Our provincial farm-machinery service lends equipment to rice cooperatives and buys by public tender. Planting crews are short every spring, so we need a driverless six-row ride-on rice transplanter.

1. Quantity: 200 machines a year.
2. It plants six rows 300 mm apart, to suit the weeders in use, with at least 18 hills per square metre. Depth can be set between about 20 and 40 mm and is held as the ground rises and falls.
3. It takes the nurseries' seedling mats: 580 x 280 mm, 25 mm thick, up to 6.5 kg wet. It carries at least 18.
4. Fields have a hardpan under 150 to 250 mm of mud and water. Allow for drag of 30 % of the loaded weight. Exits are earth ramps of up to 1 in 5, on which it must also hold.
5. It plants at 0.8 m/s and travels at 1.5 m/s.
6. It drives, plants and turns at the headland by itself, shunting if need be. Neighbouring passes keep their spacing within 50 mm. Plots have open sky, satellite correction signals and mobile coverage.
7. For turns and bunds, the planting gear lifts 300 mm clear of 250 mm deep mud.
8. One attendant of 90 kg may ride along to reload mats, and must be able to take over and drive by hand.
9. An emergency stop cuts the engine and steering drive without relying on software.
10. For our trailers and sheds: at most 4.0 m long, 2.5 m wide and 2.8 m high, and 800 kg empty.
11. Village workshops must be able to change the parts that wear in the soil with hand tools.
12. The maker is a farm-machinery works of welders, machinists and fitters. It has no press dies or injection moulds for this volume, and cannot cut bevel gears.

# The design

**Mats, ruts and mud**

I start with the mats, because they decide whether anyone rides. A pick of 14 x 12 mm gives about 970 hills from a mat. Two mats in each of six lanes last roughly 310 m of travel, and then somebody must reload. Putting all 18 mats on the planting unit would need 1.74 m of bed per lane. At a 60 degree slope its top would stand about 2 m up, and all 117 kg would hang behind the rear axle and lighten the front wheels. So 12 mats lie on the platform and eight on racks beside the bonnet, with a deck, a seat and steps between them.

The track is 1200 mm. That puts the wheels at 600 mm from the centre, midway between the rows at about 450 and 750. A 900 mm track would leave its ruts exactly on two rows.

Loaded, I count 700 kg empty, 130 kg of mats and a 900 N rider: 9.0 kN before front weights. Drag at 30 % is 2.7 kN, and a 1 in 5 ramp asks 1.8 kN.

A straight rear axle would put the lowest ear of its bevel case only about 350 mm above the hardpan. I raise the axle by 133.5 mm and drop to the wheels through 18:71 spur gears, which lifts that ear to 485 mm and adds a 3.9:1 reduction.

**Pull and steering**

An 8.3 kW petrol engine drives a hydrostatic transmission by V-belt. This gives stepless speed and reverse from one lever, which an actuator can work; a stepped gearbox would need a clutch and a shift automated. From the transmission to the rear wheels the ratio is (51/18)² x 40/16 x 71/18 = 79. Its 25 N m becomes about 1650 N m after losses, or 3.7 kN at 450 mm radius. At 3600 rpm the gearing gives about 1.67 m/s, before oil leakage and slip. All four wheels drive, the front pair geared 0.5 % faster. The 90 N m brake sits 28:1 above the rear wheels and holds 5.6 kN.

Shafts are drawn hexagon bar in hexagon-bore bearings, so most need only sawing and end tapping. The rear stub axle is the hard case. With 3.8 kN on the wheel, 95 mm outside the bearing, and a 30 % side push at the tyre, it bends with 870 N m. Together with 825 N m of torque, that makes about 420 MPa in a 30 mm hexagon of 42CrMo4, tempered to yield near 750 MPa. Its fatigue life is still to be calculated. The 22 mm bar used elsewhere would see over 1000 MPa.

Each front knuckle carries a hollow post that slides 10 mm up or down in a bronze bush. The spring carries 16.5 x 45 = 740 N at mid-travel. The kingpin shaft inside carries torque, and the wheel's weight only when the wheel hangs.

For steering I allow 150 N m at each kingpin, an estimate. Through 237 mm knuckle arms, a 260 mm drop arm and the 10.5:1 sector, this asks a little over 30 N m at the column straight ahead, and more towards lock. A 7 N m motor under the handwheel cannot do that alone, so a 50 N m hydraulic booster follows it. A steering cylinder with its own valve would also work, but the motor on the column leaves the handwheel usable.

**Five hills a second**

At 0.8 m/s and 160 mm spacing, each row needs five picks a second. One crank arm per row would cycle at 300 a minute. A rotor with two arms turns at 150, which at the same radius quarters the acceleration. Five equal 29-tooth gears in each rotor keep the arms at a constant angle. A cam draws each pusher back 16 mm and releases it at the bottom. The platform moves 14 mm per pick on a self-reversing screw, and belts advance the mats at each end.

I estimate 20 N m per rotor. All six load the feed chain with 120 N m, or 3.5 kN on an 11-tooth 12B sprocket, about an eighth of its breaking load. An 06B chain on 15 teeth would take 5.2 kN against 8.9 kN, too close. In the three cases that drive two rotors each it takes 1.75 kN, a fifth of its breaking load, and in the take-off slightly more; its wear life there has to be worked out.

The planter hangs on parallel links and rolls 8 degrees either way. The centre float's angle trims the lift valve, so depth follows the mud surface and not the wheels. Allowing 3 kN at the hitch, the 40 mm ram needs 10 kN at the top of its travel, which is 80 bar. The same load, 1.1 m behind the rear axle, puts about 80 MPa in the two 40 x 100 x 4 S355 rails at the hanger holes.

**Making 200 a year**

The frame, steps and racks are sawn tube and laser-cut, folded sheet, welded. Gear cases are A356 castings with 2 degrees of draft and 2 mm left on machined faces; the front knuckles and elbows are ductile iron. Apart from the chain cases, each split case has its dowel holes reamed through both halves. One chain-case half, turned over, makes the other side, and one planting-arm casting has claw seats on both flanks, so 2400 arms a year need one pattern.

Deck, engine cover, shelves and platform lanes are formed from ASA sheet over single tools, hence their open backs and leaning walls. Bonnet, tanks and floats are closed hollow shapes, so they are rotomoulded HDPE. Steel planks carry the deck where people stand. Bevel gears, differentials, hydraulics, shuttle screw and tyres are bought.

Two antennas 1430 mm apart give heading: 10 mm of relative error is 0.4 degrees. At 2.34 m up, 2 degrees of roll shifts them 82 mm sideways, so the receiver includes an inertial unit. Fourteen leads leave the controller downwards through one bush, behind an apron. Antenna leads follow the crossbar and right rack. Oil hoses run from the lift pump through the booster to the lift valve.

Assembly starts with the welded frame and steering gear. The drive train goes in from below, then engine, wheels, lift and planter. Deck, racks, seat, column and controller follow. A claw comes off with two M4 screws.

**Against the brief**

- Volume: the methods need no press die or injection mould, but the hours for 200 a year, with 6000 rotor gears, aren't yet added up.
- Rows: missed in detail. The average is 300 mm, but the claws stand alternately 308 and 292 mm apart. Each rotor must move 4 mm towards its chain case.
- Density: met, 20.7 hills per square metre against 18. Spacing and pick size are fixed.
- Depth: missed at the shallow end; holding it is to be tested. Claw tips reach 36, 28 or 20 mm below the float soles, but the middle of the pusher's foot ends about 9 mm lower. Changing depth means moving a bolt at each float. As the foot places the roots, the float brackets need taller sides and a fourth hole, 8 mm higher, to reach 22 mm. Each float's stop and the centre float's sensor pin must shift with the bolt, or the lifted floats hang steeply nose-down and the pin misses its slot.
- Mats: 20 carried, met. A lane is 277 mm wide at the mat's foot and 285 mm near its top, so a 280 mm mat is pinched slightly; sliding is to be tested. The rack shelves are also 4 mm tight on length at their floor. Each lane wall must move out 3 mm, and each shelf stop 4 mm.
- Mud: pull met on paper, 3.7 kN against 2.9 kN with front weights, grip to be tested. The front knuckle cases hang to 239 mm, so they touch the deepest mud, and their seals must be tried in it.
- Ramp: brake torque met, 5.6 kN against 1.9 kN, and pull met once clear of the mud. At the ramp's foot, drag and slope add up to 4.5 kN, which only the transmission's 33 N m peak covers. Balance is to be tested: the raised, full planter takes about 3 kN off the front axle, so I would reverse up ramps. It also needs front weights, sized for full platform and empty racks. The mass limit leaves 100 kg for them, but at the ramp's foot the transmission's peak can pull only about 60 kg more. That leaves no pull in hand, so the transmission must give more torque, and the climb out of the mud must be tested with the weights on.
- Speeds: the gearing gives 1.67 m/s, but oil leakage, belt slip and wheel slip can use up the 11 % margin, so 1.5 m/s is to be tested, and a shortfall needs a larger engine pulley; planting at 0.8 m/s is within the drive's range, with planting quality to be tested.
- Headland turns and 50 mm pass accuracy: to be tested.
- Lift: missed at worst. Held level, the claw tips clear the mud by 333 mm and the pushers' feet by about 315 mm. But nothing locks the roll, and at its 8 degree stop the outer row hangs about 100 mm lower. A latch must hold the raised planter within 1 degree of level. That leaves the outer foot about 302 mm clear, but only 290 mm if the front springs rise 10 mm as the planter unloads them. The links must rise 2 degrees further, which adds 19 mm but would use up the ram's 200 mm stroke, so it needs a slightly longer ram, and the lift must be measured with full mats.
- Hand driving: missed. The handwheel works, but the speed and brake actuators must first be unpinned. The plank has key holes; the deck skin above it has none. Both actuators need a hand release at the seat.
- Rider: not shown. Under 900 N at mid-span, with free ends, the 640 mm rear deck planks see about 310 MPa in S355; they need deeper flanges.
- Stop: met. The button breaks the relay coils for engine and steering motor. The brake still depends on the controller, and the only button is behind the seat, with no remote stop. The relay circuit needs a radio stop and a button in front of the driver. When it opens, a spring must apply the brake even if the brake actuator stands locked; while closed, it must hold that spring off, so that the machine can still be driven by hand.
- Size: met at 3.54 m long with the side marker stowed, 2.23 m wide and 2.50 m high, against 4.0, 2.5 and 2.8 m.
- Mass: not shown. 700 kg is estimated, or 760 kg with 60 kg of front weights, too near the 800 kg limit for a guess. The parts must be summed, with the changes asked for here, and the machine weighed.
- Field repair: missed in part. Claws, floats and whole wheels unbolt, but a pusher's foot is welded to its rod, which comes out only after the arm is pulled off its pressed seat. The foot must screw onto the rod.

Two more doubts stay open. Round rotor gears are simple to cut, but at full depth each claw rakes a slot about 85 mm long, so seedling stand needs an early field test; if it fails, the gears must be non-circular. And 10 mm of front suspension travel only softens an uneven hardpan; the travel that keeps all four wheels pulling must be settled from the fields' levels.

I have yet to draw the changes asked for above into the model that follows. All of them hold up its release.

design.py (build123d, millimetres) builds the pieces and their assembly, and ends with product, the parts list, where each made piece names the folder of its shop programs. Its other words: bodies: what moves as one, the first standing still; joins: how the copies of a body hold; joints: a tree, each at 0 in the pose drawn; stops: copies that meet at the end of a range; loops: pins that close a linkage; couples: gears, screws, belts and cables; followers: pushed along until they touch; rolls: how it runs on the floor; springs: their two ends; cables: drawn only; order: each copy with the way it comes from, and how far; show: about six seconds of the product at work; along: threaded on before the wire is fixed; carries: the load of its use; yearly: how many are made in a year; spec: the ratings, loads, sizes and flows of such a product; drives: what moves each axis; tools: tool points with their payload; tolerances: datums, sizes and fits that matter, by piece. Part 1 of 6:

FILE: design.py
"""Driverless six-row ride-on rice transplanter. It drives toward -y, its left side is +x, the front axle is at y = 0 and the hardpan at z = 0."""
import math
from contextlib import contextmanager
from functools import cache

from build123d import *


# ---------------------------------------------------------------- materials and finishes
STEEL, S355, C45, CRMO, INOX = "mild steel S235", "structural steel S355", "steel C45", "alloy steel 42CrMo4", "stainless steel 304"
CAST, IRON, PROFILE, ALU = "aluminium A356", "ductile iron", "aluminium 6063-T6", "aluminium 6061-T6"
WHITE, BLACK, SLATE, GREY, ZINC = "#e9e9e4 paint", "#1b1b1e paint", "#2c3135 paint", "#6d7178 paint", "zinc steel"
IVORY, BLUE, NAVY, PALE, DARK = "#f1f1ee plastic", "#1c47b4 plastic", "#1a2668 plastic", "#d3d5dc plastic", "#26272b plastic"
X, Y, Z = Vector(1, 0, 0), Vector(0, 1, 0), Vector(0, 0, 1)
SIDES, HAND, O = (1, -1), {1: "left", -1: "right"}, [(0, 0)]
CUT = Mode.SUBTRACT
PITCH = {3: 0.5, 4: 0.7, 5: 0.8, 6: 1, 8: 1.25, 10: 1.5, 12: 1.75, 16: 2}
CLEAR = {3: 3.4, 4: 4.5, 5: 5.5, 6: 6.6, 8: 9, 10: 11, 12: 13.5, 16: 17.5}
DRAFT = math.tan(math.radians(2))
STOCK = 2  # left on the machined faces of castings


# ---------------------------------------------------------------- points and places
def polar(r, angle, about=(0, 0)):
    return about[0] + r * math.cos(math.radians(angle)), about[1] + r * math.sin(math.radians(angle))


def ring_of(r, count, start=0, about=(0, 0)):
    return [polar(r, start + 360 * k / count, about) for k in range(count)]


def grid(xs, ys):
    return [(x, y) for x in xs for y in ys]


def both(v):
    return -v, v


def heading(a, b):
    return math.degrees(math.atan2(b[1] - a[1], b[0] - a[0]))


def at(origin=(0, 0, 0), z=Z, x=None):
    """A place: the piece's origin, and where its z and x point."""
    z = Vector(z).normalized()
    x = Vector(x) if x is not None else Y if abs(z.X) > 0.9 else X
    return Plane(Vector(origin), x_dir=x - z * x.dot(z), z_dir=z).location


def spot(place, x=0, y=0, z=0):
    return (place * Pos(x, y, z)).position


def way_of(place, way=Z):
    return spot(place, *way) - place.position


def corners(points, r=0):
    """The corner circles (x, y, radius) of a polygon; a point may carry its own radius. Hollow corners come out negative."""
    if sum(a[0] * b[1] - a[1] * b[0] for a, b in zip(points, [*points[1:], points[0]])) < 0:
        points = points[::-1]
    circles = []
    for a, b, c in zip([points[-1], *points], points, [*points[1:], points[0]]):
        u, v = (Vector(b[:2]) - Vector(a[:2])).normalized(), (Vector(c[:2]) - Vector(b[:2])).normalized()
        radius = math.copysign(b[2] if len(b) > 2 else r, u.cross(v).Z)
        centre = Vector(b[:2]) + Z.cross(u + v) * (radius / (1 + u.dot(v)))
        circles.append((centre.X, centre.Y, radius))
    return circles


def oblong(x0, x1, y0, y1, r=0):
    return corners([(x0, y0), (x1, y0), (x1, y1), (x0, y1)], r)


def mirrored(half):
    """A whole outline from its points on the +x side."""
    return [*half, *[(-p[0], *p[1:]) for p in half[::-1] if p[0]]]


# ================================================================ sizes
# Shafts are drawn hexagon bar in sealed hexagon-bore bearings, in place of splines
HEX_S, HEX, HEX_L, HEX_PLAY, TIGHT = 14, 22, 30, 0.06, 0.04
RACES = {HEX_S: ("202", 35, 11, 22), HEX: ("205", 52, 15, 34), HEX_L: ("207", 72, 17, 46)}  # series, outside, width, inner ring
END_SCREW = {HEX_S: (6, 16, 18, 1.6), HEX: (10, 20, 30, 2.5), HEX_L: (12, 25, 37, 3)}  # thread, length, washer outside and thickness
HEX_HEAD = {5: (8, 3.5), 6: (10, 4), 8: (13, 5.3), 10: (16, 6.4), 12: (18, 7.5)}
NUT_HIGH = {6: 5.2, 8: 6.8, 10: 8.4, 12: 10.8}
# Nuts have a nylon insert; screws in tapped holes go in with medium thread locker, and pressed seats with retaining compound.
INSERT_D = 7  # holes for M5 rivet nuts
PILOT, SELF_CLEAR = 3.8, 5.5  # holes for 4.8 tapping screws

# Chassis
TRACK, WHEELBASE, FRONT_R, REAR_R = 1200, 1100, 325, 450
RAIL, RAIL_X, RAIL_Y, RAIL_TOP = (40, 100, 4), 270, (-530, 1210), 806
RAIL_Z, RAIL_LOW, RAIL_IN, RAIL_OUT = RAIL_TOP - RAIL[1] / 2, RAIL_TOP - RAIL[1], RAIL_X - RAIL[0] / 2, RAIL_X + RAIL[0] / 2
BOX25, BOX30, BOX40, BOX50, BOX60 = (25, 25, 1.5), (30, 30, 2), (40, 40, 2), (50, 50, 3), (60, 60, 3)
HANGER_BOLTS = [(25, -45), (25, 45), (-25, 45), (-25, -45)]  # above the rail's middle, and along it
DECK_Z, DECK_X, SKIRT, SKIN = 850, 530, 90, 4
DECK_NOSE, DECK_SEAM, DECK_END = -600, 180, 955
BEARER_Y, BEARER_X, DECK_SCREW_X = (-440, -60, DECK_SEAM + 40, 900), 460, 430
GUARD_D, GUARD_Z = 38, 735
RACK_X, RACK_Y, POST_TOP, CAP = 670, -260, 1042, 10
SLEEVE = {8: 14, 10: 16, 12: 20}  # crush tubes, by the bolt that passes them
PLANK_X, PLANK_W, FOOTWELL_Y = 385, 200, 80
GUARD = [(-540, RACK_Y - 25), (-540, -540), (0, -622), (540, -540), (540, RACK_Y - 25)]
STEP_X, STEP_Z, STIRRUP_Y, STIRRUP_OUT = (545, 960), 840, 490, 40
STEP_Y, STEP_ARMS, TREAD_Y = {1: (280, 650), -1: (-200, 650)}, {1: (310, 560), -1: (-150, 560)}, {1: (286, 618), -1: (30, 618)}  # left and right
LANDING_X, LANDING_Y, LANDING_Z = (545, 980), (625, 960), 1040
HANDRAIL_X, HANDRAIL_Y, HANDRAIL_Z, GRIP_Z = 955, 910, 1545, 1350
STEP_BEAM_Y = LANDING_Y[1] + 20
SIDE_GRIPS, GRIP_REACH, DRUM_OUT = {s: at((s * (HANDRAIL_X + 3), HANDRAIL_Y - 1.2, GRIP_Z - 20), Z, (-0.22 * s, -1, 0)) for s in SIDES}, 125, 115
BOARD_STRAPS, BOARD_DROP, BOARD_DEEP = (-860, -580, 580, 800), 455, 70
BOARD_ROWS = (-60, -130, 60 - BOARD_DROP)
BOARD_SCREWS = grid(BOARD_STRAPS[:3], BOARD_ROWS[::2]) + grid(BOARD_STRAPS[3:], BOARD_ROWS[:2])
BOARD = at((0, HANDRAIL_Y + 19, HANDRAIL_Z), -Y)
TREAD_SCREWS = {s: grid((600, 905), (front + 18, back - 18)) for s, (front, back) in TREAD_Y.items()}
POST_BOLTS = grid([0], both(60))
ENGINE_Y, CRADLE_Z, ENGINE_FEET = 570, 640, grid(both(100), both(95))
SEAT_Y, SEAT_Z, SEAT_BOLTS = 540, 1150, grid(both(120), both(60))
COLUMN_LEAN = 14
COLUMN = Pos(0, -205, 580) * Rot(-COLUMN_LEAN, 0, 0)  # origin in the middle of the steering case
STEER_HALF, STEER_PAD, BOOSTER_TOP, STEER_MOUNTS, BOOSTER_BOLTS = 44, 28, 182, grid(both(95), [-92]), ring_of(52, 4, 45)
LIFT_Y, LIFT_Z, LINK, LINK_X, PIN_D = 1270, (780, 1050), 620, 98, 20
CLUTCH_Y, PTO_Z, CLUTCH_BOLTS = 975, 655, grid(both(65), [0])
BOX_AT, BOX_FEET, BOX_EXIT, EXIT_D = Pos(-745, -92, STEP_Z), grid(both(121), both(86)), (78, 0), 52
VALVE_BOLTS = grid((170, 220), [0])
CANISTER, DRUM_R, DRUM_HIGH, DRUM_TAP, CAN_SCREWS = SIDE_GRIPS[1] * Pos(GRIP_REACH + DRUM_OUT, 0, -180) * Rot(0, 0, 90), 95, 240, (0, -55), grid(both(30), [0])
WORK_LAMP, BRIDGE_BOLTS = Pos(RACK_X + 230, RACK_Y, 1035), both(65)
MARKER_X, MARKER_Z, MARKER_D, MARKER_REACH, MARKER_DROP = 80, 845, 16, 550, 12.4  # the pivot stands so far outside the rack post

# Steering: pinion and sector 14:147 = 10.5; 756 degrees at the handwheel give 72 at the drop arm, 45 at the inner wheel and 37 at the outer
STEER_MODULE, STEER_PINION, SECTOR, LOCK = 2, 14, 147, 378
PIVOT = (0, -STEER_MODULE * (STEER_PINION + SECTOR) / 2)
STEER_CASE = [(*PIVOT, 48), (*polar(148, 8, PIVOT), 22), (*PIVOT, 166), (0, 0, 66), (*PIVOT, 166), (*polar(148, 172, PIVOT), 22)]
STEER_LUGS, STEER_DOWELS, SENSOR_SCREWS = [*grid(both(175), [-136]), *grid(both(60), [43]), *grid(both(50), [-205])], grid(both(123), [-38]), grid(both(32), [PIVOT[1]])
SECTOR_HUB, SECTOR_CORNER, SECTOR_HALF, SENSOR_PAD = 28, 160, 41, 49
# At full lock a flank of the sector meets a pin, with the pinion still in mesh
ARM_LOCK, LOCK_PIN_D, LOCK_PIN_OUT = (LOCK + 1) * STEER_PINION / SECTOR, 12, 115
FLANK_WAY = 90 - ARM_LOCK - SECTOR_HALF + math.degrees(math.asin(SECTOR_HUB / SECTOR_CORNER))
LOCK_PINS = mirrored([polar(LOCK_PIN_OUT, FLANK_WAY, polar(SECTOR_HUB + LOCK_PIN_D / 2, FLANK_WAY - 90, PIVOT))])
PINCH_Y, DROP_ARM, DROP_BALLS, KNUCKLE_BALL, BALL_HIGH, SOCKET = 31, 260, both(18), (30, -235), 22, 36
ACTUATOR_X, ACTUATOR_Z, ACTUATOR_SHUT, ACTUATOR_EYES = 185, 780, 185, {"speed": (1, -185), "brake": (-1, -100)}
CABLE_LUG, CABLE_HOLE, SPEED_CRANK = Vector(152, 200, 762), 8, 28  # where the push-pull cables and their sheaths end

# Drive train: belt 125:160, HST, three spur stages 18:51, front bevels 1:1 and 16:40, rear bevel 16:40 and spur 18:71
MODULE, PINION, WHEEL, BULL, GEAR_W = 3, 18, 51, 71, 26
STAGE, DROP = MODULE * (PINION + WHEEL) / 2, MODULE * (PINION + BULL) / 2
AXLE_Z, KINGPIN_X, CASE_HALF, INSIDE = REAR_R + DROP, 485, 70, 47
S1, S2, S3, S4 = (0, STAGE), (STAGE, STAGE), (STAGE, 0), (0, 0)  # HST output, two countershafts, front axle
BEVEL_MODULE, MITRE, BEVEL, CROWN = 3.5, (18, 25, 50), (16, 55, 90), (40, 26, 55)  # teeth, then face and back from the apex
SPIGOT, SPIGOT_D, FLANGE_D, FLANGE_BOLTS, CARRIER = 5, 72, 106, ring_of(45, 4, 45), 57
ELBOW, POT_PAD, POT_RIM, POT_LUGS = MITRE[2] + SPIGOT, BEVEL[2] + SPIGOT, 55, ring_of(96, 4, 45)
POT_DOWELS, LID_TOP, ELBOW_TOP = ring_of(92, 2, 20), 75, 46
PROP_X, ARM_END, DROP_X = -CASE_HALF - ELBOW, KINGPIN_X - ELBOW, KINGPIN_X - ELBOW + 45
REAR_FACES = {1: PROP_X + CASE_HALF, -1: LID_TOP - PROP_X}
GEARBOX = [(*S4, 94), (*S3, 94), (*S2, 94), (*S1, 72)]
GEARBOX_LUGS, GEARBOX_DOWELS = [(-72, -72), (52, -102), (176, -72), (206, 52), (176, 176), (34, 193), (-57, 160), (-91, 65)], [(-101, 0), (205, 104)]
HST_BOLTS, BRAKE_BOLTS, HST_IN = [(-38, 135), (52, 72)], [(62, 127), (145, 80)], (95, STAGE)
DROP_CASE, DROP_BOLTS, HUB_CAP_D = [(0, 0, 122), (DROP, 0, 58)], ring_of(45, 8), 62
DROP_LUGS, DROP_DOWELS = [(-130, 0), *grid([-50], both(120)), *grid([86], both(101)), (DROP + 66, 0)], grid([20], both(127))
BELT_X, PULLEYS, CRANK_Z, MOUNT_H = 218, (125, 160), 133, 20
CHAINS = {"06B": (9.525, 6.35, 5.3, 5.8, 8.2, 1.4), "12B": (19.05, 12.07, 11.1, 11.7, 16.1, 3.7)}  # ISO 606: pitch, roller, tooth width, inner width, plates' height and thickness
CHAIN_PITCH, SMALL, LARGE, PTO_CHAIN_Y = CHAINS["06B"][0], 15, 38, 870  # 38:15 and the spacing gearbox set the hills 160 apart
FRONT_RIM, REAR_RIM, FRONT_RIM_T, REAR_RIM_T = 205, 385, 6, 12
SWIVEL_D, SWIVEL_TOP, BUSH_D, BUSH_LONG, BUMP, SPRING_PAN, PAN_T, THRUST_T, ACCESS_D = 60, 89, 65, 70, 10, 138, 5, 3, 32
STRUT = AXLE_Z - FRONT_R - MITRE[2] - BEVEL[2]  # between the backs of the kingpin's gears
FLANGE_TOP = SPIGOT + 10
HOUSING_END, STRUT_SPRING = STRUT - FLANGE_TOP - BUMP, STRUT - 2 * FLANGE_TOP - PAN_T - THRUST_T
EXHAUST, EXHAUST_BOLTS = Plane((60, 200, 320), X, Y), grid(both(28), [0])  # the silencer's outlet, on the engine
# The gear and chain cases are packed with grease, and their joints closed with flange sealant.

# Lift: parallel links raise the planter through 500
LIFT_RANGE, LINK_BOX, RAM_AT, RAM_SHUT, TIE_AT = (-20, 28), (30, 50, 3), 390, 375, 500
HITCH_Y, ROLL_Z, ROLL, STOP_Z, SPRING_Z = LIFT_Y + LINK, 715, 8, 870, 1000
ROLL_PIN, FEELER_SCREWS, FEELER_TURN = 110.6, (56, 72), 160
ROLL_D, ROLL_SLEEVE_D, HEADSTOCK_T = 40, 50, 12

# Planting unit
ROW, ROWS, SHUTTLE, SHUTTLE_LEAD = 300, 6, 280, 28  # 14 across for each pick
ROW_X, CASE_X, SHIFT = [ROW * (k - (ROWS - 1) / 2) for k in range(ROWS)], (-2 * ROW, 0, 2 * ROW), -SHUTTLE / 2
SLOPE, BED_Y, BED_Z, BED_START, BED_STRAIGHT, BED_R, BED_BEND, BED_END = 60, 2360, 498.5, 25, 620, 500, 25, 905
BED = Pos(0, BED_Y, BED_Z) * Rot(0, 0, 180) * Rot(SLOPE, 0, 0)  # y up the slope, z out of the bed
BED_TOP = Pos(0, BED_STRAIGHT, -BED_R) * Rot(-BED_BEND, 0, 0) * Pos(0, 40, BED_R)
RIBS, LANE_SCREWS, SLAT_SCREWS, BELTS_X, BELT_W = range(-90, 91, 45), grid(both(122), [43]), grid(both(90), [0]), both(67.5), 72
ROLLERS, ROLLER_OD, POST_LEAN, POST_X, SHOE_X, RAIL_ARMS = grid([-24], (110, 400)), 40, 8, 800, (-700, 0, 700), (-730, -300, 300, 730)
BRACE_DROP, BRACE_RISE, BRACE_LEAN, BRACE_REACH = 240, 15, 32, 250
BEAM_Y, BEAM_X, CROSS_Y, CROSS_Z, CASE_RISE = 1985, 880, 2090, 425, 6
CASE_SPAN, FEED_SPAN, FEED_X, CASE_PAD, CASE_BOSS, CASE_BOLTS = 48 * CHAIN_PITCH, 17 * CHAIN_PITCH, -135, 32, 58, grid([0], both(53))
FEED_CHAIN, FEED_TEETH, CASE_R, FEED_CASE_R = "12B", 11, 42, 49  # the feed chain drives all six rotors
FEED_Z, NUT_X, SCREW_END = CROSS_Z + FEED_SPAN, ROW + SHIFT, 500
ROTOR_MODULE, ROTOR_TEETH, ROTOR_MID, ROTOR_TURN = 2, 29, 108, 86
IDLER_R, PLANET_R = ROTOR_MODULE * ROTOR_TEETH, 2 * ROTOR_MODULE * ROTOR_TEETH
ROTOR, ROTOR_LUGS = [(PLANET_R, 0, 37), (0, 0, 43), (-PLANET_R, 0, 37), (0, 0, 43)], grid(both(80), both(44))
ARM_DIP, ARM_Z, ROD_Z, CLAW_TIP, ARM_LUGS, CLAW_SCREWS = 30, 140, 14, 152, grid([26], both(30)), grid([104], both(5))
CAM_LOW, PUSH, CAM_DROP, SPRING_SEAT, SPRING_FITTED = 12.5, 16, 90 + ARM_DIP, 50, 21
# A buffer ends the pusher's stroke before its pin lands on the cam, and a lip seal keeps the mud off the rod's guide
ROD_COLLAR, BUFFER_T, BUFFER_GIVE, ARM_NOSE = 8, 4, 1, 111
BUFFER_AT, SEAL_AT = SPRING_SEAT + SPRING_FITTED + ROD_COLLAR, ARM_NOSE - 1
FLOAT_T, FLOAT_DROOP, DEPTH_STEP = 24, 6, 8
FLOAT_Z, FLOAT_PIVOT, FLOAT_SCREWS, RETAINER = 328, (2215, 376), grid([0], both(28)), (56, 470)

# Bodywork
DECK_PLAN = mirrored([(0, DECK_NOSE, 400), (DECK_X, -525, 120), (DECK_X, DECK_END + 200, 80)])
DECK_SLOPE, DECK_EDGE = 0.3, 22
# Bonnet, by the share of its height: y of the nose, (x, y) round one flank, y of the back. The flanks bulge over an undercut foot.
BONNET = {0: (-552, (70, -535), (125, -460), (148, -340), (155, -220), (105, -115), -92),
          0.15: (-566, (74, -546), (129, -465), (151, -340), (158, -213), (108, -104), -79),
          0.3: (-578, (80, -555), (138, -469), (161, -340), (167, -205), (115, -90), -62),
          0.45: (-587, (90, -560), (157, -470), (189, -339), (192, -197), (131, -70), -36),
          0.6: (-591, (96, -558), (173, -465), (220, -335), (216, -192), (140, -57), -16),
          0.8: (-587, (88, -547), (171, -452), (231, -325), (226, -183), (148, -39), 18),
          1: (-578, (70, -535), (160, -435), (225, -315), (222, -175), (150, -25), 50),
          1.1: (-572, (60, -528), (152, -426), (218, -310), (214, -172), (144, -21), 60)}
BONNET_KNOTS, FACE_LEAN = [0, 8, 19, 32, 46, 60, 72, 84, 98, 112, 125, 136, 144], 33
FACE = Pos(0, -580, 120) * Rot(FACE_LEAN, 0, 0)  # the slanted top that the shield closes, from the bonnet's floor
SHIELD_RIM = [(0, 54, 42), (22, 330, 192), (30, 470, 184), (0, 640, 102), (-30, 470, 184), (-22, 330, 192)]
SHIELD_CREST = [(18, -18, 45), (68, 24, 73), (150, 64, 130), (280, 102, 202), (400, 130, 214), (480, 140, 209), (555, 95, 190), (615, -18, 158)]  # along the face, height, half width
SHIELD_SCREWS = [(0, 27), (-102, 650), (102, 650)]
LAMP = [(42, 126, 14), (8, 340, 168), (152, 444, 14), (50, 246, 28)]
COLUMN_SLOT, LEAD_HOLES, FILLER = [(0, 655, 25), (0, 692, 25)], grid(both(45), [630]), (0, 385)
BONNET_SCREWS = [(0, -535), (-122, -215), (122, -215)]
TANK_X, TANK_Y, TANK_SOCKET_Z, SOCKET_DEPTH = 100, -330, 60, 14
TANK_SCREWS, CAN_AT = grid(both(TANK_X + 16), [TANK_Y]), Pos(-436, -290, DECK_Z)
OIL_PORTS, OIL_HIGH, OIL_NECK, NECK_HIGH = [(CAN_AT.position.X, CAN_AT.position.Y + y) for y in both(72)], 285, (62, 0), 28
MAT_X, MAT_Y = (325, 470), (-150, 640)
COVER_SKIN, WING_X, WING_Y, VENT_X, VENT_DEEP = 4.3, 540, 660, range(352, 485, 26), 57
BATTERY_AT, FUSES_AT, STRAP_SCREWS = Pos(PLANK_X, 792, DECK_Z), Pos(-PLANK_X, 792, DECK_Z), grid(both(85), [0])
# Racks
LADDER, LADDER_TOP, TIERS, TIER_Z, TIER_PITCH, SHELF_RISE = 110, 2020, 4, 1118, 265, 6
SHELF, SHELF_FLOOR, SHELF_RAIL, SHELF_SCREWS, SHELF_ARM_OFF = (290, 640, 32), 16, (20, 20, 1.5), (75, 225), 3
SHELF_HOLES = grid(SHELF_SCREWS, [y + 2 * SHELF_ARM_OFF for y in both(LADDER)])  # over the arms' pilot holes
CROSSBAR_D, CROSSBAR_Z, ANTENNA_X, ANTENNA_Z = 28, 2320, 715, 2340
MAST_BOLTS, CAMERA_X, WHIP_X, RUNG_Z, STOP_BUTTON, KEY_SWITCH = (2135, 2165), (-60, 150), -530, 1530, (-180, 850), (180, 850)
OUTLET = at((0, -234, 38.6), (0, 346, -110), X)  # low in the tank's back
COCK_AT = OUTLET * Rot(0, 2, 0) * Pos(30, 0, 0)

# Guidance kit
KNEE, HEAD_TILT, YOKE = 843, 14, 28  # a universal joint so far up the column lets the wheel lean back further
HEAD = COLUMN * Pos(0, 0, KNEE) * Rot(-HEAD_TILT, 0, 0)
MOTOR_Z, MOTOR_D, MOTOR_H, HANDWHEEL_Z, HANDWHEEL_R = 45, 180, 70, 195, 165  # along the head
# Hand lever and pedal work the HST and the brake through push-pull cables. They follow the actuators, whose front screws come out for driving by hand.
HAND_LEVER, LEVER_SWING, CRANK, GRIP_AT = at(spot(COLUMN, -45, 0, KNEE - 16), -X, -Y), 20, 50, Vector(-255, 55, 1392)
PEDAL_AT, PEDAL_BOLTS, PEDAL_SWING = Vector(-330, -235, DECK_Z + 38), grid([-8], (-38, 28)), 22
BOX_PLAN, BOX_HIGH, BOX_FLOOR, RECEIVER_SCREWS = oblong(-135, 135, -100, 100, 72), 140, 5, grid((-28, 76), both(32))
PCB, PCB_AT, PCB_SCREWS = (150, 130), (-33, 0), grid((-70, 0, 70), both(44))
PLUGS, LINK_PLUG = [(x, y) for y in range(-50, 51, 20) for x in (57, 40)] + grid([-27], (20, 32)), (-27, 0)


# ---------------------------------------------------------------- outlines and features
def outline(circles, inset=0, z=0):
    """The line that runs anticlockwise round the circles like a belt."""
    circles = [(Vector(x, y, z), r - inset) for x, y, r in circles]
    if len(circles) == 1:
        return Wire([Edge.make_circle(circles[0][1], Plane(circles[0][0]))])
    normals, edges = [], []
    for (a, ra), (b, rb) in zip(circles, [*circles[1:], circles[0]]):
        normals.append(heading(tuple(a), tuple(b)) - math.degrees(math.acos((ra - rb) / (b - a).length)))
    for k, (c, r) in enumerate(circles):
        turn = (normals[k] - normals[k - 1]) % 360 - (360 if r < 0 else 0)
        start, middle, end = (c + Vector(polar(r, normals[k - 1] + turn * f)) for f in (0, 0.5, 1))
        if abs(r) > 1e-6:
            edges.append(Edge.make_three_point_arc(start, middle, end))
        b, rb = circles[(k + 1) % len(circles)]
        if (b + Vector(polar(rb, normals[k])) - end).length > 1e-4:
            edges.append(Edge.make_line(end, b + Vector(polar(rb, normals[k]))))
    return Wire(edges)


def pad(circles, z0, z1, on=Plane.XY, mode=Mode.ADD):
    """Sketches an outline on a plane and extrudes it from z0 to z1."""
    with BuildSketch(on.offset(z0)) as sketch:
        add(Face(outline(circles)))
    extrude(sketch.sketch, amount=z1 - z0, dir=on.z_dir, mode=mode)


def block(x0, x1, y0, y1, z0, z1, r=0, mode=Mode.ADD):
    pad(oblong(x0, x1, y0, y1, r), z0, z1, mode=mode)


def bosses(d, points, z0, z1, on=Plane.XY, mode=Mode.ADD):
    with BuildSketch(on.offset(z0)) as sketch:
        with Locations(*points):
            Circle(d / 2)
    extrude(sketch.sketch, amount=z1 - z0, dir=on.z_dir, mode=mode)


def holes(d, points, z0, z1, on=Plane.XY):
    bosses(d, points, z0, z1, on, CUT)


def threaded(d, points, z0, z1, on=Plane.XY):
    holes(d, points, z0, z1, on)
    NOTES.setdefault("taps", set()).add(d)


def reamed(d, points, z0, z1, on=Plane.XY):
    holes(d, points, z0, z1, on)
    NOTES.setdefault("reams", set()).add(d)


def tapped(d, points, z0, z1, on=Plane.XY):
    """Blind threads from z0 to z1; the core hole goes three pitches further."""
    threaded(d, points, z0, z1, on)
    holes(round(d - PITCH[d] + 0.01, 1), points, z1, z1 + math.copysign(3 * PITCH[d], z1 - z0), on)


def hexagon(flats, z0, z1, on=Plane.XY, mode=Mode.ADD):
    with BuildSketch(on.offset(z0)) as sketch:
        RegularPolygon(flats / 2, 6, major_radius=False)
    extrude(sketch.sketch, amount=z1 - z0, dir=on.z_dir, mode=mode)


def spun(profile, mode=Mode.ADD):
    """Revolves a half section of (radius, z) or (radius, z, corner radius) about z."""
    with BuildSketch(Plane.XZ) as sketch:
        add(Face(outline(corners(profile))))
    revolve(sketch.sketch, Axis.Z, mode=mode)


def drafted(circles, z0, z1, slope=DRAFT, edge=0, inset=0, root=0):
    """A solid that narrows from z0 to z1, with the edge at z1 (and the root at z0) rounded."""
    solid = Solid.make_loft([outline(circles, inset, z0), outline(circles, inset + slope * abs(z1 - z0), z1)], ruled=True)
    for z, r in ((z1, edge), (z0, root)):
        if r:
            solid = solid.fillet(r, [e for e in solid.edges() if abs(e.center().Z - z) < 1e-4])
    return solid


def blended(a, b, r):
    """Two solids as one, with a fillet where their skins cross."""
    whole, skins = (a + b).solid(), (a.shell(), b.shell())
    return whole.fillet(r, [e for e in whole.edges() if all(skin.distance_to(e @ u) < 0.01 for skin in skins for u in (0.1, 0.5, 0.9))])


def cushion(x0, x1, y0, y1, z0, z1, r):
    solid = Solid.make_box(x1 - x0, y1 - y0, z1 - z0, Plane((x0, y0, z0)))
    return solid.fillet(r, solid.edges())


SIDE = Plane.YZ  # sketch (y, z), depth along +x
FRONT = Plane.XZ  # sketch (x, z), depth along -y
NOTES = {}  # what the piece being built starts from, for its programs


def fold(points, t, x0, x1):
    """Sheet of thickness t, folded along x. The points (y, z) follow one face; the metal lies to their left."""
    r = 1.5 * t
    line = [Vector(p) for p in points]
    ways = [(b - a).normalized() for a, b in zip(line, line[1:])]
    near, far = [], []
    for p, u, v in zip(line, [ways[0], *ways], [*ways, ways[-1]]):
        turn, q = u.cross(v).Z, p + Z.cross(u + v) * (t / (1 + u.dot(v)))
        near.append((p.X, p.Y, 0 if abs(turn) < 1e-6 else r + t * (turn > 0)))
        far.append((q.X, q.Y, 0 if abs(turn) < 1e-6 else r + t * (turn < 0)))
    pad(corners(near + far[::-1]), x0, x1, SIDE)
    NOTES.update(fold=(points, t))


def box_tube(section, length, start=0, end=0):
    """Rectangular tube along z from 0, w along x and h along y; start and end are mitres that rise with x."""
    w, h, wall = section
    over = w if start or end else 0
    block(-w / 2, w / 2, -h / 2, h / 2, -over, length + over, 1.5 * wall)
    block(wall - w / 2, w / 2 - wall, wall - h / 2, h / 2 - wall, -over, length + over, 0.5 * wall, CUT)
    if over:
        split(bisect_by=Plane((0, 0, 0), z_dir=Z.rotate(Axis.Y, -start)), keep=Keep.TOP)
        split(bisect_by=Plane((0, 0, length), z_dir=Z.rotate(Axis.Y, -end)), keep=Keep.BOTTOM)
    NOTES.update(section=dict(type="box", w=w, h=h, wall=wall, r=1.5 * wall), span=(0, length), mitres=(start, end))


def round_tube(d, wall, length, end=0):
    """Tube or bar along z from 0; end is a mitre that rises with x."""
    over = d if end else 0
    bosses(d, O, 0, length + over)
    if wall:
        holes(d - 2 * wall, O, 0, length + over)
    if end:
        split(bisect_by=Plane((0, 0, length), z_dir=Z.rotate(Axis.Y, -end)), keep=Keep.BOTTOM)
    NOTES.update(section=dict(type="tube", d=d, wall=wall) if wall else dict(type="round", d=d), span=(0, length), mitres=(0, end))


def hex_bar(flats, z0, z1):
    hexagon(flats, z0, z1)
    NOTES.update(section=dict(type="hex", af=flats), span=(z0, z1))


def extrusion(points, z0, z1, voids=()):
    pad(corners(points), z0, z1)
    for void in voids:
        pad(corners(void), z0, z1, mode=CUT)
    NOTES.update(section=dict(type="polygon", outline=points, holes=list(voids)), span=(z0, z1))


def bent(d, wall, points, radius):
    """Tube (rod, if the wall is 0) through the corner points, with one bend radius."""
    line = [Vector(p) for p in points]
    edges, last = [], line[0]
    for a, b, c in zip(line, line[1:], line[2:]):
        u, v = (b - a).normalized(), (c - b).normalized()
        half = math.radians(u.get_angle(v)) / 2
        reach = radius * math.tan(half)
        crown = b + (v - u).normalized() * (radius / math.cos(half) - radius)
        edges += [Edge.make_line(last, b - u * reach), Edge.make_three_point_arc(b - u * reach, crown, b + v * reach)]
        last = b + v * reach
    with BuildSketch(Plane(line[0], z_dir=line[1] - line[0])) as section:
        Circle(d / 2)
        if wall:
            Circle(d / 2 - wall, mode=CUT)
    sweep(section.sketch, Wire([*edges, Edge.make_line(last, line[-1])]))
    NOTES.update(d=d, wall=wall, path=line, radius=radius)


def turned(outside, inside=(), edge=0.5):
    """A turned body from steps (diameter, from z, to z) along its outside and its bore, with a chamfer at both ends of each."""
    def line(steps, lean):
        points = [(d / 2, z) for d, z0, z1 in steps for z in (z0, z1)]
        (r0, z0), (r1, z1) = points[0], points[-1]
        return [(r0 + lean, z0), (r0, z0 + edge), *points[1:-1], (r1, z1 - edge), (r1 + lean, z1)] if edge else points
    NOTES.update(outside=line(outside, -edge), inside=line(inside, edge) if inside else [])
    spun(NOTES["outside"] + (NOTES["inside"] or [(0, outside[0][1]), (0, outside[-1][2])])[::-1])


def shell(circles, height, wall, slope, edge):
    """An open tray, upside down on z = 0, as it is drawn over a raised tool."""
    room = drafted(circles, 0, height - wall, slope, edge - wall, wall * math.hypot(1, slope))
    add(drafted(circles, 0, height, slope, edge))
    add(room, mode=CUT)
    NOTES.update(room=room, wall=wall)


def hollow(body, wall):
    """A closed skin: body(0) less body(wall)."""
    whole = body(0)
    add(whole)
    add(body(wall), mode=CUT)
    NOTES.update(whole=whole, skin=whole.volume - body(wall).volume)


def window(circles, z0, z1, on=Plane.XY):
    """An opening that is routed from the plane's +z side."""
    pad(circles, z0, z1, on, CUT)
    NOTES.setdefault("windows", []).append((circles, z0, z1, on))


def tooth_line(module, teeth, backlash, cone=0, z=0):
    """Involute teeth of 20 degrees, one on +x. With a pitch cone angle they are a bevel gear's, seen in the plane of its pitch circle."""
    lean = math.cos(math.radians(cone))
    pitch, pressure = module * teeth / 2 / lean, math.radians(20)
    base, tip, root = pitch * math.cos(pressure), pitch + module, pitch - 1.25 * module

    def flank(r, k, side):
        a = math.acos(min(base / r, 1))
        half = (math.pi * module / 2 - backlash) / (2 * pitch) + math.tan(pressure) - pressure - math.tan(a) + a
        reach = module * teeth / 2 / math.tan(math.radians(cone)) * math.tan(math.radians(cone) + math.atan((r - pitch) * math.tan(math.radians(cone)) / pitch)) if cone else r
        return Vector(*polar(reach, 360 * k / teeth + side * math.degrees(half) / lean), z)

    low, edges = max(base, root), []
    for k in range(teeth):
        edges += [Edge.make_three_point_arc(*(flank(r, k, side) for r in (low, (low + tip) / 2, tip))) for side in SIDES]
        edges += [Edge.make_line(flank(root, k, side), flank(low, k, side)) for side in SIDES if low > root]
        edges += [Edge.make_line(flank(tip, k, -1), flank(tip, k, 1)), Edge.make_line(flank(root, k, 1), flank(root, k + 1, -1))]
    return Wire(edges)


def cut_teeth(module, teeth, z0, z1):
    backlash = 0.1 * module
    gaps = Face(outline([(0, 0, module * (teeth / 2 + 2))], z=z0), [tooth_line(module, teeth, backlash, z=z0)])
    extrude(gaps, amount=z1 - z0, dir=Z, mode=CUT)
    NOTES.update(teeth={"module": module, "teeth": teeth, "from": z0, "to": z1, "backlash": backlash})


def hex_bore(flats, z0, z1):
    """A broached hexagon that slides on bar of that size."""
    hexagon(flats + HEX_PLAY, z0, z1, mode=CUT)
    NOTES.update(broach=({"type": "hex", "af": flats + HEX_PLAY}, z0, z1))


def keyway(width, reach, z0, z1):
    block(0, reach, -width / 2, width / 2, z0, z1, mode=CUT)
    NOTES.update(broach=({"type": "keyway", "w": width, "to": reach}, z0, z1))


# ---------------------------------------------------------------- the lists of pieces, copies, joints and steps
PIECES, MAKERS, PLACES, BODIES = {}, {}, {}, {"chassis": []}
JOINS, JOINTS, COUPLES, LOOPS, FOLLOWERS, SPRINGS, STOPS, DRIVES, CABLES = ([] for _ in range(9))
STEPS, BODY = [[]], ["chassis"]


def listed(build, entry, name=None):
    @cache
    def make():
        NOTES.clear()
        part = build()
        part.notes = dict(NOTES)
        return part
    make.title = name or build.__name__[5:].replace("_", " ").capitalize()
    PIECES[make.title], MAKERS[make.title] = entry, make
    return make


def made(material, finish, **more):
    return lambda build: listed(build, dict(folder=build.__name__[5:], material=material, finish=finish, **more))


def bought(what, finish, grams, material="steel", name=None, **more):
    return lambda build: listed(build, dict(bought=what, finish=finish, grams=grams, material=material, **more), name)


def threads(d, points, z0, z1, on=Plane.XY, male=False, pitch=None):
    return [{"male": male, "d": d, "pitch": pitch or PITCH[d], "from": on.from_local_coords((*p, z0)), "to": on.from_local_coords((*p, z1))} for p in points]


def copy(make, place, body=None, **joins):
    """Lists one copy; weld=, press= and so on name the copies that it is joined to."""
    PLACES.setdefault(make.title, []).append(place)
    name = f"{make.title}-{len(PLACES[make.title])}"
    BODIES.setdefault(body or BODY[-1], []).append(name)
    for kind, others in joins.items():
        JOINS.extend([name, other, kind] for other in ([others] if isinstance(others, str) else others))
    return name


def step(names, way=None):
    """A step of assembly. The way leads from the place outward: one move, a list of moves, or a word for what is formed in place."""
    how = {} if way is None else {"in_place": way} if isinstance(way, str) else {"path": way} if isinstance(way, list) else {"from": way.normalized(), "travel": round(way.length)}
    STEPS[-1].append({"put": list(names), **how})
    return list(names)


def put(make, place, way=None, body=None, **joins):
    return step([copy(make, place, body, **joins)], way)[0]


@contextmanager
def group(name, way, body=None):
    """What is put inside is built aside, and then goes in as one."""
    STEPS.append([])
    BODY.append(body or BODY[-1])
    yield
    BODY.pop()
    steps = STEPS.pop()
    STEPS[0].append({"group": name, "steps": steps})
    step(["@" + name], way)


def hinge(name, on, place, span=None, moves=None, kind="hinge", **more):
    """A joint about (or along) the z of a place; the body that it moves has its name."""
    JOINTS.append({"name": name, "type": kind, "on": on, "moves": moves or name, "at": place.position, "axis": way_of(place), **({"range": list(span)} if span else {}), **more})
    return name


def couple(follows, drive, ratio, *between, **more):
    COUPLES.append({"follows": follows, "drive": drive, **({"ratio": ratio} if ratio else {}), "between": list(between), **more})


def copies(name):
    return [place * MAKERS[name]() for place in PLACES[name]]


# ================================================================ standard parts
@cache
def bolt(d, length):
    def build():
        with BuildPart() as p:
            hexagon(HEX_HEAD[d][0], 0, HEX_HEAD[d][1])
            bosses(d, O, -length, 0)
        return p.part
    return listed(build, {"bought": f"ISO4017 M{d}x{length}"}, f"Bolt M{d}x{length}")


@cache
def cap_screw(d, length):
    def build():
        with BuildPart() as p:
            bosses(1.5 * d + 1, O, 0, d)
            bosses(d, O, -length, 0)
            hexagon({3: 2.5, 4: 3, 5: 4, 6: 5, 8: 6}[d], d / 2, d, mode=CUT)
        return p.part
    return listed(build, {"bought": f"ISO4762 M{d}x{length}"}, f"Cap screw M{d}x{length}")


@cache
def set_screw(d, length):
    def build():
        with BuildPart() as p:
            bosses(d, O, -length, 0)
            hexagon(d / 2, -d / 2, 0, mode=CUT)
        return p.part
    return listed(build, {"bought": f"ISO4026 M{d}x{length}"}, f"Set screw M{d}x{length}")


@cache
def tapping_screw(length):
    def build():
        with BuildPart() as p:
            spun([(0, -length), (0.5, -length), (2.4, 3.8 - length), (2.4, 0), (4.55, 0), (4.55, 2.3), (3, 4), (0, 4)])
        return p.part
    return listed(build, {"bought": f"TAPPING 4.8x{length}"}, f"Tapping screw {length}")


@cache
def nut(d):
    def build():
        with BuildPart() as p:
            hexagon(HEX_HEAD[d][0], 0, NUT_HIGH[d])
            bosses(0.85 * HEX_HEAD[d][0], O, 0, NUT_HIGH[d] + 0.3 * d)
            holes(d, O, 0, 2 * d)
        return p.part
    return listed(build, {"bought": f"ISO7040 M{d}"}, f"Lock nut M{d}")


@cache
def thin_nut(d):
    def build():
        with BuildPart() as p:
            hexagon(HEX_HEAD[d][0], 0, d / 2)
            holes(d, O, 0, d)
        return p.part
    return listed(build, {"bought": f"ISO4035 M{d}"}, f"Thin nut M{d}")


@bought("hexagon weld nut M8, DIN 929", "steel", 5, threads=threads(8, O, 0, 6.5))
def make_weld_nut():
    with BuildPart() as p:
        hexagon(14, 0, 6.5)
        holes(8, O, 0, 6.5)
    return p.part


@bought("closed-end sealing rivet nut M5, flush head, stainless", "stainless steel", 2.5, INOX, threads=threads(5, O, 0, -11))
def make_rivet_nut():
    with BuildPart() as p:
        bosses(INSERT_D, O, -15, 0)  # without the bulge that it forms behind the wall
        holes(5, O, -12, 0)
    return p.part


@cache
def dowel(d, length):
    def build():
        with BuildPart() as p:
            turned([(d, 0, length)])
        return p.part
    return listed(build, {"bought": f"ISO2338 {d}x{length}"}, f"Dowel {d}x{length}")


def steel_grams(outside, inside, length):
    return round(math.pi / 4 * (outside ** 2 - inside ** 2) * length * 7.85e-3, 1)


@cache
def end_washer(flats):
    d, _, outside, t = END_SCREW[flats]

    @bought(f"large washer ISO 7093 M{d}", ZINC, steel_grams(outside, d, t), name=f"Large washer M{d}")
    def build():
        with BuildPart() as p:
            round_tube(outside, (outside - d - 0.5) / 2, t)
        return p.part
    return build


@cache
def collar(flats):
    @bought(f"clamp collar, {flats} hexagon bore", "blackened steel", steel_grams(flats + 16, flats + 1, 12), name=f"Clamp collar {flats}")
    def build():
        with BuildPart() as p:
            turned([(RACES[flats][3] - 1, 0, 1), (flats + 16, 1, 12)])
            hexagon(flats, 0, 12, mode=CUT)
            block(0, flats, -0.75, 0.75, 0, 12, mode=CUT)
        return p.part
    return build


@cache
def rings(flats):
    series, outside, width, inner = RACES[flats]
    what, r = f"farm ball bearing {series} KRR, {flats} hexagon bore, {outside} x {width}, lip seals", inner / 2
    track = [(r, 0), (r, width / 2 - 2), (r + 2, width / 2), (r, width / 2 + 2), (r, width)]

    @bought(what, "steel", steel_grams(outside, inner + 6, width), name=f"Bearing {series} outer")
    def outer():
        with BuildPart() as p:
            spun([(outside / 2, width), (outside / 2, 0), *[(a + 0.1, z) for a, z in track]])
        return p.part

    @bought(what, "steel", steel_grams(inner, flats + 1, width), name=f"Bearing {series} inner")
    def inside():
        with BuildPart() as p:
            spun([(0, width), (0, 0), *track])
            hex_bore(flats, 0, width)
        return p.part
    return outer, inside


@cache
def lip_seal(d, outside):
    @bought(f"rotary shaft seal {d} x {outside} x 7, type AS, nbr", "black rubber", round(steel_grams(outside, d, 7) / 5), "rubber NBR", f"Shaft seal {d}")
    def build():
        with BuildPart() as p:
            spun([(outside / 2, 0), (outside / 2, 7), (d / 2, 7), (d / 2, 2), (d / 2 + 2, 2), (d / 2 + 2, 5), (outside / 2 - 2, 5), (outside / 2 - 2, 0)])
        return p.part
    return build


FLIP = Rot(180, 0, 0)


def screws(make, place, points, z=0, body=None, reach=None):
    """Fasteners that seat at height z of a place and come from its +z, or by the moves that reach lists."""
    reach = reach or max(-make().bounding_box().min.Z, 10) + 5
    return [put(make, place * Pos(*p, z), reach if isinstance(reach, list) else way_of(place) * reach, body) for p in points]


def under(make, place, points, z=0, body=None, reach=None):
    """The same from the -z side."""
    return screws(make, place * FLIP, [(x, -y) for x, y in points], -z, body, reach)


def through(d, length, place, points, top, bottom, body=None, reach=None, nut_reach=None):
    screws(bolt(d, length), place, points, top, body, reach)
    under(nut(d), place, points, bottom, body, nut_reach or length - (top - bottom) + 3)


def rivet_nuts(place, points, wall):
    """Set flush in a wall whose outside is z = 0 of the place."""
    step([copy(make_rivet_nut, place * Pos(*p, -0.1), crimp=wall) for p in points], way_of(place) * 20)


def bearing(flats, place, housing, turns, way=1):
    """A bearing on z = 0 of a place, pressed into its housing from that side."""
    outer, inner = rings(flats)
    return step([copy(outer, place, press=housing), copy(inner, place, turns)], way_of(place) * 25 * way)


def shaft_end(flats, place, body):
    """Washer and bolt that draw the stack on a shaft tight."""
    d, length, _, t = END_SCREW[flats]
    put(end_washer(flats), place, way_of(place) * 10, body)
    screws(bolt(d, length), place, O, t, body)


def shaft(flats, z0, z1, ends=()):
    """Hexagon bar, tapped at the ends named: -1 at z0, 1 at z1."""
    hex_bar(flats, z0, z1)
    d, length = END_SCREW[flats][:2]
    for end in ends:
        z = z1 if end > 0 else z0
        tapped(d, O, z, z - end * length)


def spacer(flats, length):
    round_tube(*{HEX_S: (20, 1.5), HEX: (32, 3), HEX_L: (42, 3)}[flats], length)


# ================================================================ frame
@made(S355, BLACK)
def make_frame_rail():
    with BuildPart() as p:
        box_tube(RAIL, RAIL_Y[1] - RAIL_Y[0])
        holes(SLEEVE[12], [(z, axle + y - RAIL_Y[0]) for axle in (0, WHEELBASE) for z, y in HANGER_BOLTS], -30, 30, SIDE)
        holes(SLEEVE[8], [(-25, SEAT_Y + y - RAIL_Y[0]) for y in BRIDGE_BOLTS], -30, 30, SIDE)
    return p.part


@made(S355, BLACK)
def make_rear_member():
    with BuildPart() as p:
        box_tube(RAIL, 2 * RAIL_IN)
        holes(SLEEVE[8], [(0, RAIL_IN - x) for x, _ in VALVE_BOLTS], -30, 30, SIDE)
    return p.part


@made(STEEL, BLACK)
def make_clutch_member():
    with BuildPart() as p:
        box_tube(BOX40, 2 * RAIL_IN)
        holes(SLEEVE[10], [(0, RAIL_IN + x) for x, _ in CLUTCH_BOLTS], -30, 30, FRONT)
    return p.part


@made(STEEL, BLACK)
def make_deck_bearer():
    with BuildPart() as p:
        box_tube(BOX40, 2 * BEARER_X)
        holes(PILOT, [(0, BEARER_X + x) for x in both(DECK_SCREW_X)], -25, -15, FRONT)
    return p.part


@made(STEEL, BLACK)
def make_small_crush_tube():
    with BuildPart() as p:
        round_tube(SLEEVE[8], 2.5, RAIL[0])
    return p.part


@made(STEEL, BLACK)
def make_middle_crush_tube():
    with BuildPart() as p:
        round_tube(SLEEVE[10], 2.5, RAIL[0])
    return p.part


@made(STEEL, BLACK)
def make_large_crush_tube():
    with BuildPart() as p:
        round_tube(SLEEVE[12], 3, RAIL[0])
    return p.part


def plank(start, end):
    """A channel that carries the plastic deck where people stand."""
    fold([(-PLANK_W / 2, 20), (-PLANK_W / 2, 0), (PLANK_W / 2, 0), (PLANK_W / 2, 20)], 2, start, end)


@made(S355, BLACK)
def make_front_plank():
    with BuildPart() as p:
        plank(BEARER_Y[0] + 20, BEARER_Y[1] - 20)
        holes(22, [(CAN_AT.position.Y + y, CAN_AT.position.X + PLANK_X) for y, _ in CAN_SCREWS], 0, 2)
        holes(34, [(y, x + PLANK_X) for x, y in OIL_PORTS], 0, 2)
        holes(CLEAR[6], [(PEDAL_AT.Y + y, PEDAL_AT.X + x + PLANK_X) for x, y in PEDAL_BOLTS], 0, 2)
        holes(14, [(PEDAL_AT.Y + CRANK, PEDAL_AT.X + PLANK_X)], 0, 2)
    return p.part


@made(S355, BLACK)
def make_middle_plank():
    with BuildPart() as p:
        plank(BEARER_Y[1] + 20, BEARER_Y[2] - 20)
    return p.part


@made(S355, BLACK)
def make_rear_plank():
    with BuildPart() as p:
        plank(BEARER_Y[2] + 20, BEARER_Y[3] - 20)
        holes(PILOT, [(BATTERY_AT.position.Y, x) for x, _ in STRAP_SCREWS], 0, 2)
    return p.part


@made(S355, BLACK)
def make_footwell_plank():
    with BuildPart() as p:
        plank(*both(PLANK_X - PLANK_W / 2))
        holes(30, [(s * ACTUATOR_X, FOOTWELL_Y - TRUNNIONS[name].position.Y) for name, (s, _) in ACTUATOR_EYES.items()], 0, 2)  # for the key of the actuators' screws
    return p.part


@made(S355, BLACK)
def make_step_stringer():
    with BuildPart() as p:
        box_tube(BOX25, STEP_ARMS[-1][1] - STEP_ARMS[-1][0] - 5)
    return p.part


@made(S355, BLACK)
def make_short_stringer():
    with BuildPart() as p:
        box_tube(BOX25, STEP_ARMS[1][1] - STEP_ARMS[1][0] - 5)
    return p.part


@made(S355, BLACK)
def make_ram_foot_lug():
    back = RAIL_Y[1] - LIFT_Y
    with BuildPart() as p:
        pad([(0, LIFT_Z[0], 22), (back, RAIL_TOP - 6, 0), (back, RAIL_LOW + 6, 0)], 0, 10)
        holes(PIN_D + 0.3, [(0, LIFT_Z[0])], 0, 10)
    return p.part


@made(STEEL, SLATE)
def make_outrigger():
    with BuildPart() as p:
        box_tube(BOX50, RACK_X - 25 - RAIL_OUT)
    return p.part


@made(STEEL, SLATE)
def make_rack_post():
    with BuildPart() as p:
        box_tube(BOX50, POST_TOP - RAIL_LOW + 10)
    return p.part


@made(S355, SLATE)
def make_post_cap():
    with BuildPart() as p:
        block(-35, 35, -80, 80, 0, CAP, 10)
        holes(CLEAR[10], POST_BOLTS, 0, CAP)
    return p.part


@made(STEEL, SLATE)
def make_marker_socket():
    with BuildPart() as p:
        box_tube(BOX40, 90)
        holes(8.2, [(0, MARKER_X - 25)], -30, 30, FRONT)
    return p.part


@made(STEEL, WHITE)
def make_front_guard():
    with BuildPart() as p:
        bent(GUARD_D, 2, GUARD, 120)
    return p.part


@made(STEEL, WHITE)
def make_guard_loop():
    with BuildPart() as p:
        bent(14, 0, [(-118, 0, 0), (-70, 0, -100), (70, 0, -100), (118, 0, 0)], 25)
    return p.part


@made(STEEL, BLACK)
def make_guard_stay():
    with BuildPart() as p:
        block(-25, 25, -75, 60, 0, 10, 8)
    return p.part


@made(S355, BLACK)
def make_step_arm():
    top, low = STEP_Z - 2, DECK_Z - SKIRT - 4
    with BuildPart() as p:
        pad(corners([(RAIL_OUT, RAIL_LOW - 20), (620, RAIL_LOW - 20, 60), (STEP_X[1] - 10, top - 30, 8), (STEP_X[1] - 10, top), (STEP_X[0] + 15, top), (STEP_X[0] + 15, low, 15), (440, low, 30), (RAIL_OUT, RAIL_TOP - 6)]), 0, 5)
    return p.part


def side_step(s):
    half = (STEP_X[1] - STEP_X[0]) / 2
    fold([(-half, 40), (-half, 0), (half, 0), (half, 40)], 2, *STEP_Y[s])
    holes(PILOT, [(y, x - sum(STEP_X) / 2) for x, y in TREAD_SCREWS[s]], 0, 2)


@made(S355, WHITE)
def make_side_step():
    middle = sum(STEP_X) / 2
    with BuildPart() as p:
        side_step(-1)
        holes(CLEAR[6], [(spot(BOX_AT, *foot).Y, spot(BOX_AT, *foot).X + middle) for foot in BOX_FEET], 0, 2)
        holes(EXIT_D + 1, [(spot(BOX_AT, *BOX_EXIT).Y, spot(BOX_AT, *BOX_EXIT).X + middle)], 0, 2)
    return p.part


@made(S355, WHITE)
def make_short_step():
    with BuildPart() as p:
        side_step(1)
    return p.part


@made(S355, WHITE)
def make_rear_step():
    half = (LANDING_X[1] - LANDING_X[0]) / 2
    with BuildPart() as p:
        fold([(-half, 40), (-half, 0), (half, 0), (half, 40)], 2, *LANDING_Y)
        holes(18, grid(range(680, 870, 60), range(-140, 141, 70)), 0, 2)
    return p.part


@made(STEEL, WHITE)
def make_step_riser():
    with BuildPart() as p:
        box_tube(BOX25, LANDING_Z - 2 - STEP_Z)
    return p.part


@made(STEEL, WHITE)
def make_stirrup():
    with BuildPart() as p:
        bent(20, 2, [(0, -140, 0), (0, -140, -120), (STIRRUP_OUT, -125, -260), (STIRRUP_OUT, 125, -260), (0, 140, -120), (0, 140, 0)], 40)
    return p.part


@made(STEEL, WHITE)
def make_stirrup_tread():
    with BuildPart() as p:
        fold([(-40, 20), (-40, 0), (40, 0), (40, 20)], 2, -82, 82)
        holes(12, grid(range(-60, 61, 30), both(20)), 0, 2)
    return p.part


@made(STEEL, BLACK)
def make_step_post():
    with BuildPart() as p:
        box_tube(BOX40, LANDING_Z - 35 - RAIL_TOP)
    return p.part


@made(S355, WHITE)
def make_step_beam():
    with BuildPart() as p:
        box_tube(BOX40, 2 * LANDING_X[1])
    return p.part


@made(S355, WHITE)
def make_handrail_stay():
    with BuildPart() as p:  # under the step, below the post
        box_tube(BOX30, LANDING_Y[1] - HANDRAIL_Y + 150)
    return p.part


@made(STEEL, WHITE)
def make_handrail_post():
    with BuildPart() as p:
        box_tube(BOX30, HANDRAIL_Z - 15 - LANDING_Z)
    return p.part


@made(STEEL, WHITE)
def make_handrail():
    with BuildPart() as p:
        box_tube(BOX30, 2 * HANDRAIL_X + 50)
    return p.part


def board_strap(rows):
    block(-20, 20, rows[-1] - 20, 12, 0, 4, 5)
    holes(CLEAR[6], grid([0], rows), 0, 4)


@made(S355, "#2a252d paint")
def make_board_strap():
    with BuildPart() as p:
        board_strap(BOARD_ROWS[::2])
    return p.part

@made(S355, "#2a252d paint")
def make_short_strap():
    with BuildPart() as p:
        board_strap(BOARD_ROWS[:2])
    return p.part


@made(STEEL, WHITE)
def make_inner_grip():
    with BuildPart() as p:
        bent(25, 2, [(15, 0, 0), (330, 0, 0), (330, 0, LANDING_Z - GRIP_Z)], 65)
    return p.part


@made(STEEL, WHITE)
def make_side_grip():
    with BuildPart() as p:
        bent(25, 2, [(16.8, 0, 0), (GRIP_REACH, 0, 0), (GRIP_REACH, 0, LANDING_Z + 20 - GRIP_Z)], 65)
    return p.part


@made(S355, WHITE)
def make_drum_hanger():
    back = DRUM_OUT - 12.5
    with BuildPart() as p:
        fold([(-20, 0), (back, 0), (back, 100)], 4, -42, 42)
        holes(SELF_CLEAR, CAN_SCREWS, 0, 4)
    return p.part


@made(STEEL, BLACK)
def make_engine_cradle():
    high = RAIL_Z - CRADLE_Z
    with BuildPart() as p:
        fold([(-RAIL_IN, high), (-RAIL_IN, 0), (RAIL_IN, 0), (RAIL_IN, high)], 4, -130, 130)
        for x, y in ENGINE_FEET:
            pad([(y - 10, x, CLEAR[10] / 2), (y + 10, x, CLEAR[10] / 2)], 0, 4, mode=CUT)  # the engine slides to tension the belt
        block(-55, 55, -170, 170, 0, 4, 25, CUT)
    return p.part


@made(STEEL, BLACK)
def make_steering_cradle():
    with BuildPart() as p:
        fold([(-RAIL_IN, 145), (-RAIL_IN, 0), (RAIL_IN, 0), (RAIL_IN, 145)], 4, -60, 112)
        holes(CLEAR[8], [(-y, x) for x, y in STEER_MOUNTS + BOOSTER_BOLTS], 0, 4)
        holes(57, O, 0, 4)
    return p.part


@made(S355, BLACK)
def make_lift_tower():
    back = RAIL_Y[1] - LIFT_Y
    with BuildPart() as p:
        pad(corners([(back, RAIL_LOW + 5), (35, RAIL_LOW + 25, 20), (35, LIFT_Z[1] + 35, 30), (-35, LIFT_Z[1] + 35, 30), (back - 36, RAIL_TOP + 30, 10), (back - 36, RAIL_TOP), (back, RAIL_TOP)]), 0, 6)
        holes(PIN_D + 0.3, grid([0], LIFT_Z), 0, 6)
        NOTES.update(blank=p.part)
        threaded(5, feeler_screws(-90, (0, LIFT_Z[1])), 0, 6)
    return p.part


@made(STEEL, BLACK)
def make_actuator_lug():
    with BuildPart() as p:
        pad([(0, 0, 12), (RAIL_IN - ACTUATOR_X, -12, 0), (RAIL_IN - ACTUATOR_X, 12, 0)], 0, 6)
        NOTES.update(blank=p.part)
        threaded(6, O, 0, 6)
    return p.part


@bought("ribbed tube plug 30 x 30", DARK, 6, "LDPE")
def make_tube_plug():
    with BuildPart() as p:
        block(-15, 15, -15, 15, 0, 4, 3)
        block(-13, 13, -13, 13, -12, 0, 1)
        block(-11, 11, -11, 11, -12, 0, 1, CUT)
    return p.part


UP, DOWN = Z * 150, Z * -150
rails = {s: put(make_frame_rail, at((s * RAIL_X, RAIL_Y[0], RAIL_Z), Y), UP) for s in (1,)}
rear_member = put(make_rear_member, at((-RAIL_IN, RAIL_Y[1] - 20, RAIL_Z), X), UP, weld=rails[1])
rails[-1] = put(make_frame_rail, at((-RAIL_X, RAIL_Y[0], RAIL_Z), Y), UP, weld=rear_member)
RAILS = list(rails.values())
clutch_member = put(make_clutch_member, at((-RAIL_IN, CLUTCH_Y, PTO_Z + 80), X), UP, weld=RAILS)
step([copy(make_middle_crush_tube, Pos(x, CLUTCH_Y, PTO_Z + 60), weld=clutch_member) for x, _ in CLUTCH_BOLTS], UP)
step([copy(make_small_crush_tube, at((-x, RAIL_Y[1], RAIL_Z), -Y), weld=rear_member) for x, _ in VALVE_BOLTS], Y * 60)
for s in SIDES:
    step([*[copy(make_large_crush_tube, at((s * RAIL_IN, axle + y, RAIL_Z + z), X * s), weld=rails[s]) for axle, (z, y) in grid((0, WHEELBASE), HANGER_BOLTS)],
          *[copy(make_small_crush_tube, at((s * RAIL_IN, SEAT_Y + y, RAIL_Z + 25), X * s), weld=rails[s]) for y in BRIDGE_BOLTS]], X * s * 60)
put(make_engine_cradle, at((0, ENGINE_Y, CRADLE_Z - 4), Z, Y), DOWN, weld=RAILS)
put(make_steering_cradle, COLUMN * at((0, 0, STEER_PAD), Z, -Y), DOWN, weld=RAILS)
for s, y in ACTUATOR_EYES.values():
    put(make_actuator_lug, at((s * ACTUATOR_X, y, ACTUATOR_Z - 16), Z, X * s), UP, weld=rails[s])
bearers = [put(make_deck_bearer, at((-BEARER_X, y, RAIL_TOP + 20), X), UP, weld=RAILS) for y in BEARER_Y]
planks = [[put(make, at((s * PLANK_X, 0, DECK_Z - SKIN), -Z, Y), UP, weld=bearers[k:k + 2]) for s in SIDES] for k, make in enumerate((make_front_plank, make_middle_plank, make_rear_plank))]
put(make_footwell_plank, Pos(0, FOOTWELL_Y, DECK_Z - SKIN) * FLIP, UP, weld=planks[1])
outriggers, stays, step_posts, side_steps, rack_posts, rear_steps = [], [], [], {}, {}, {}
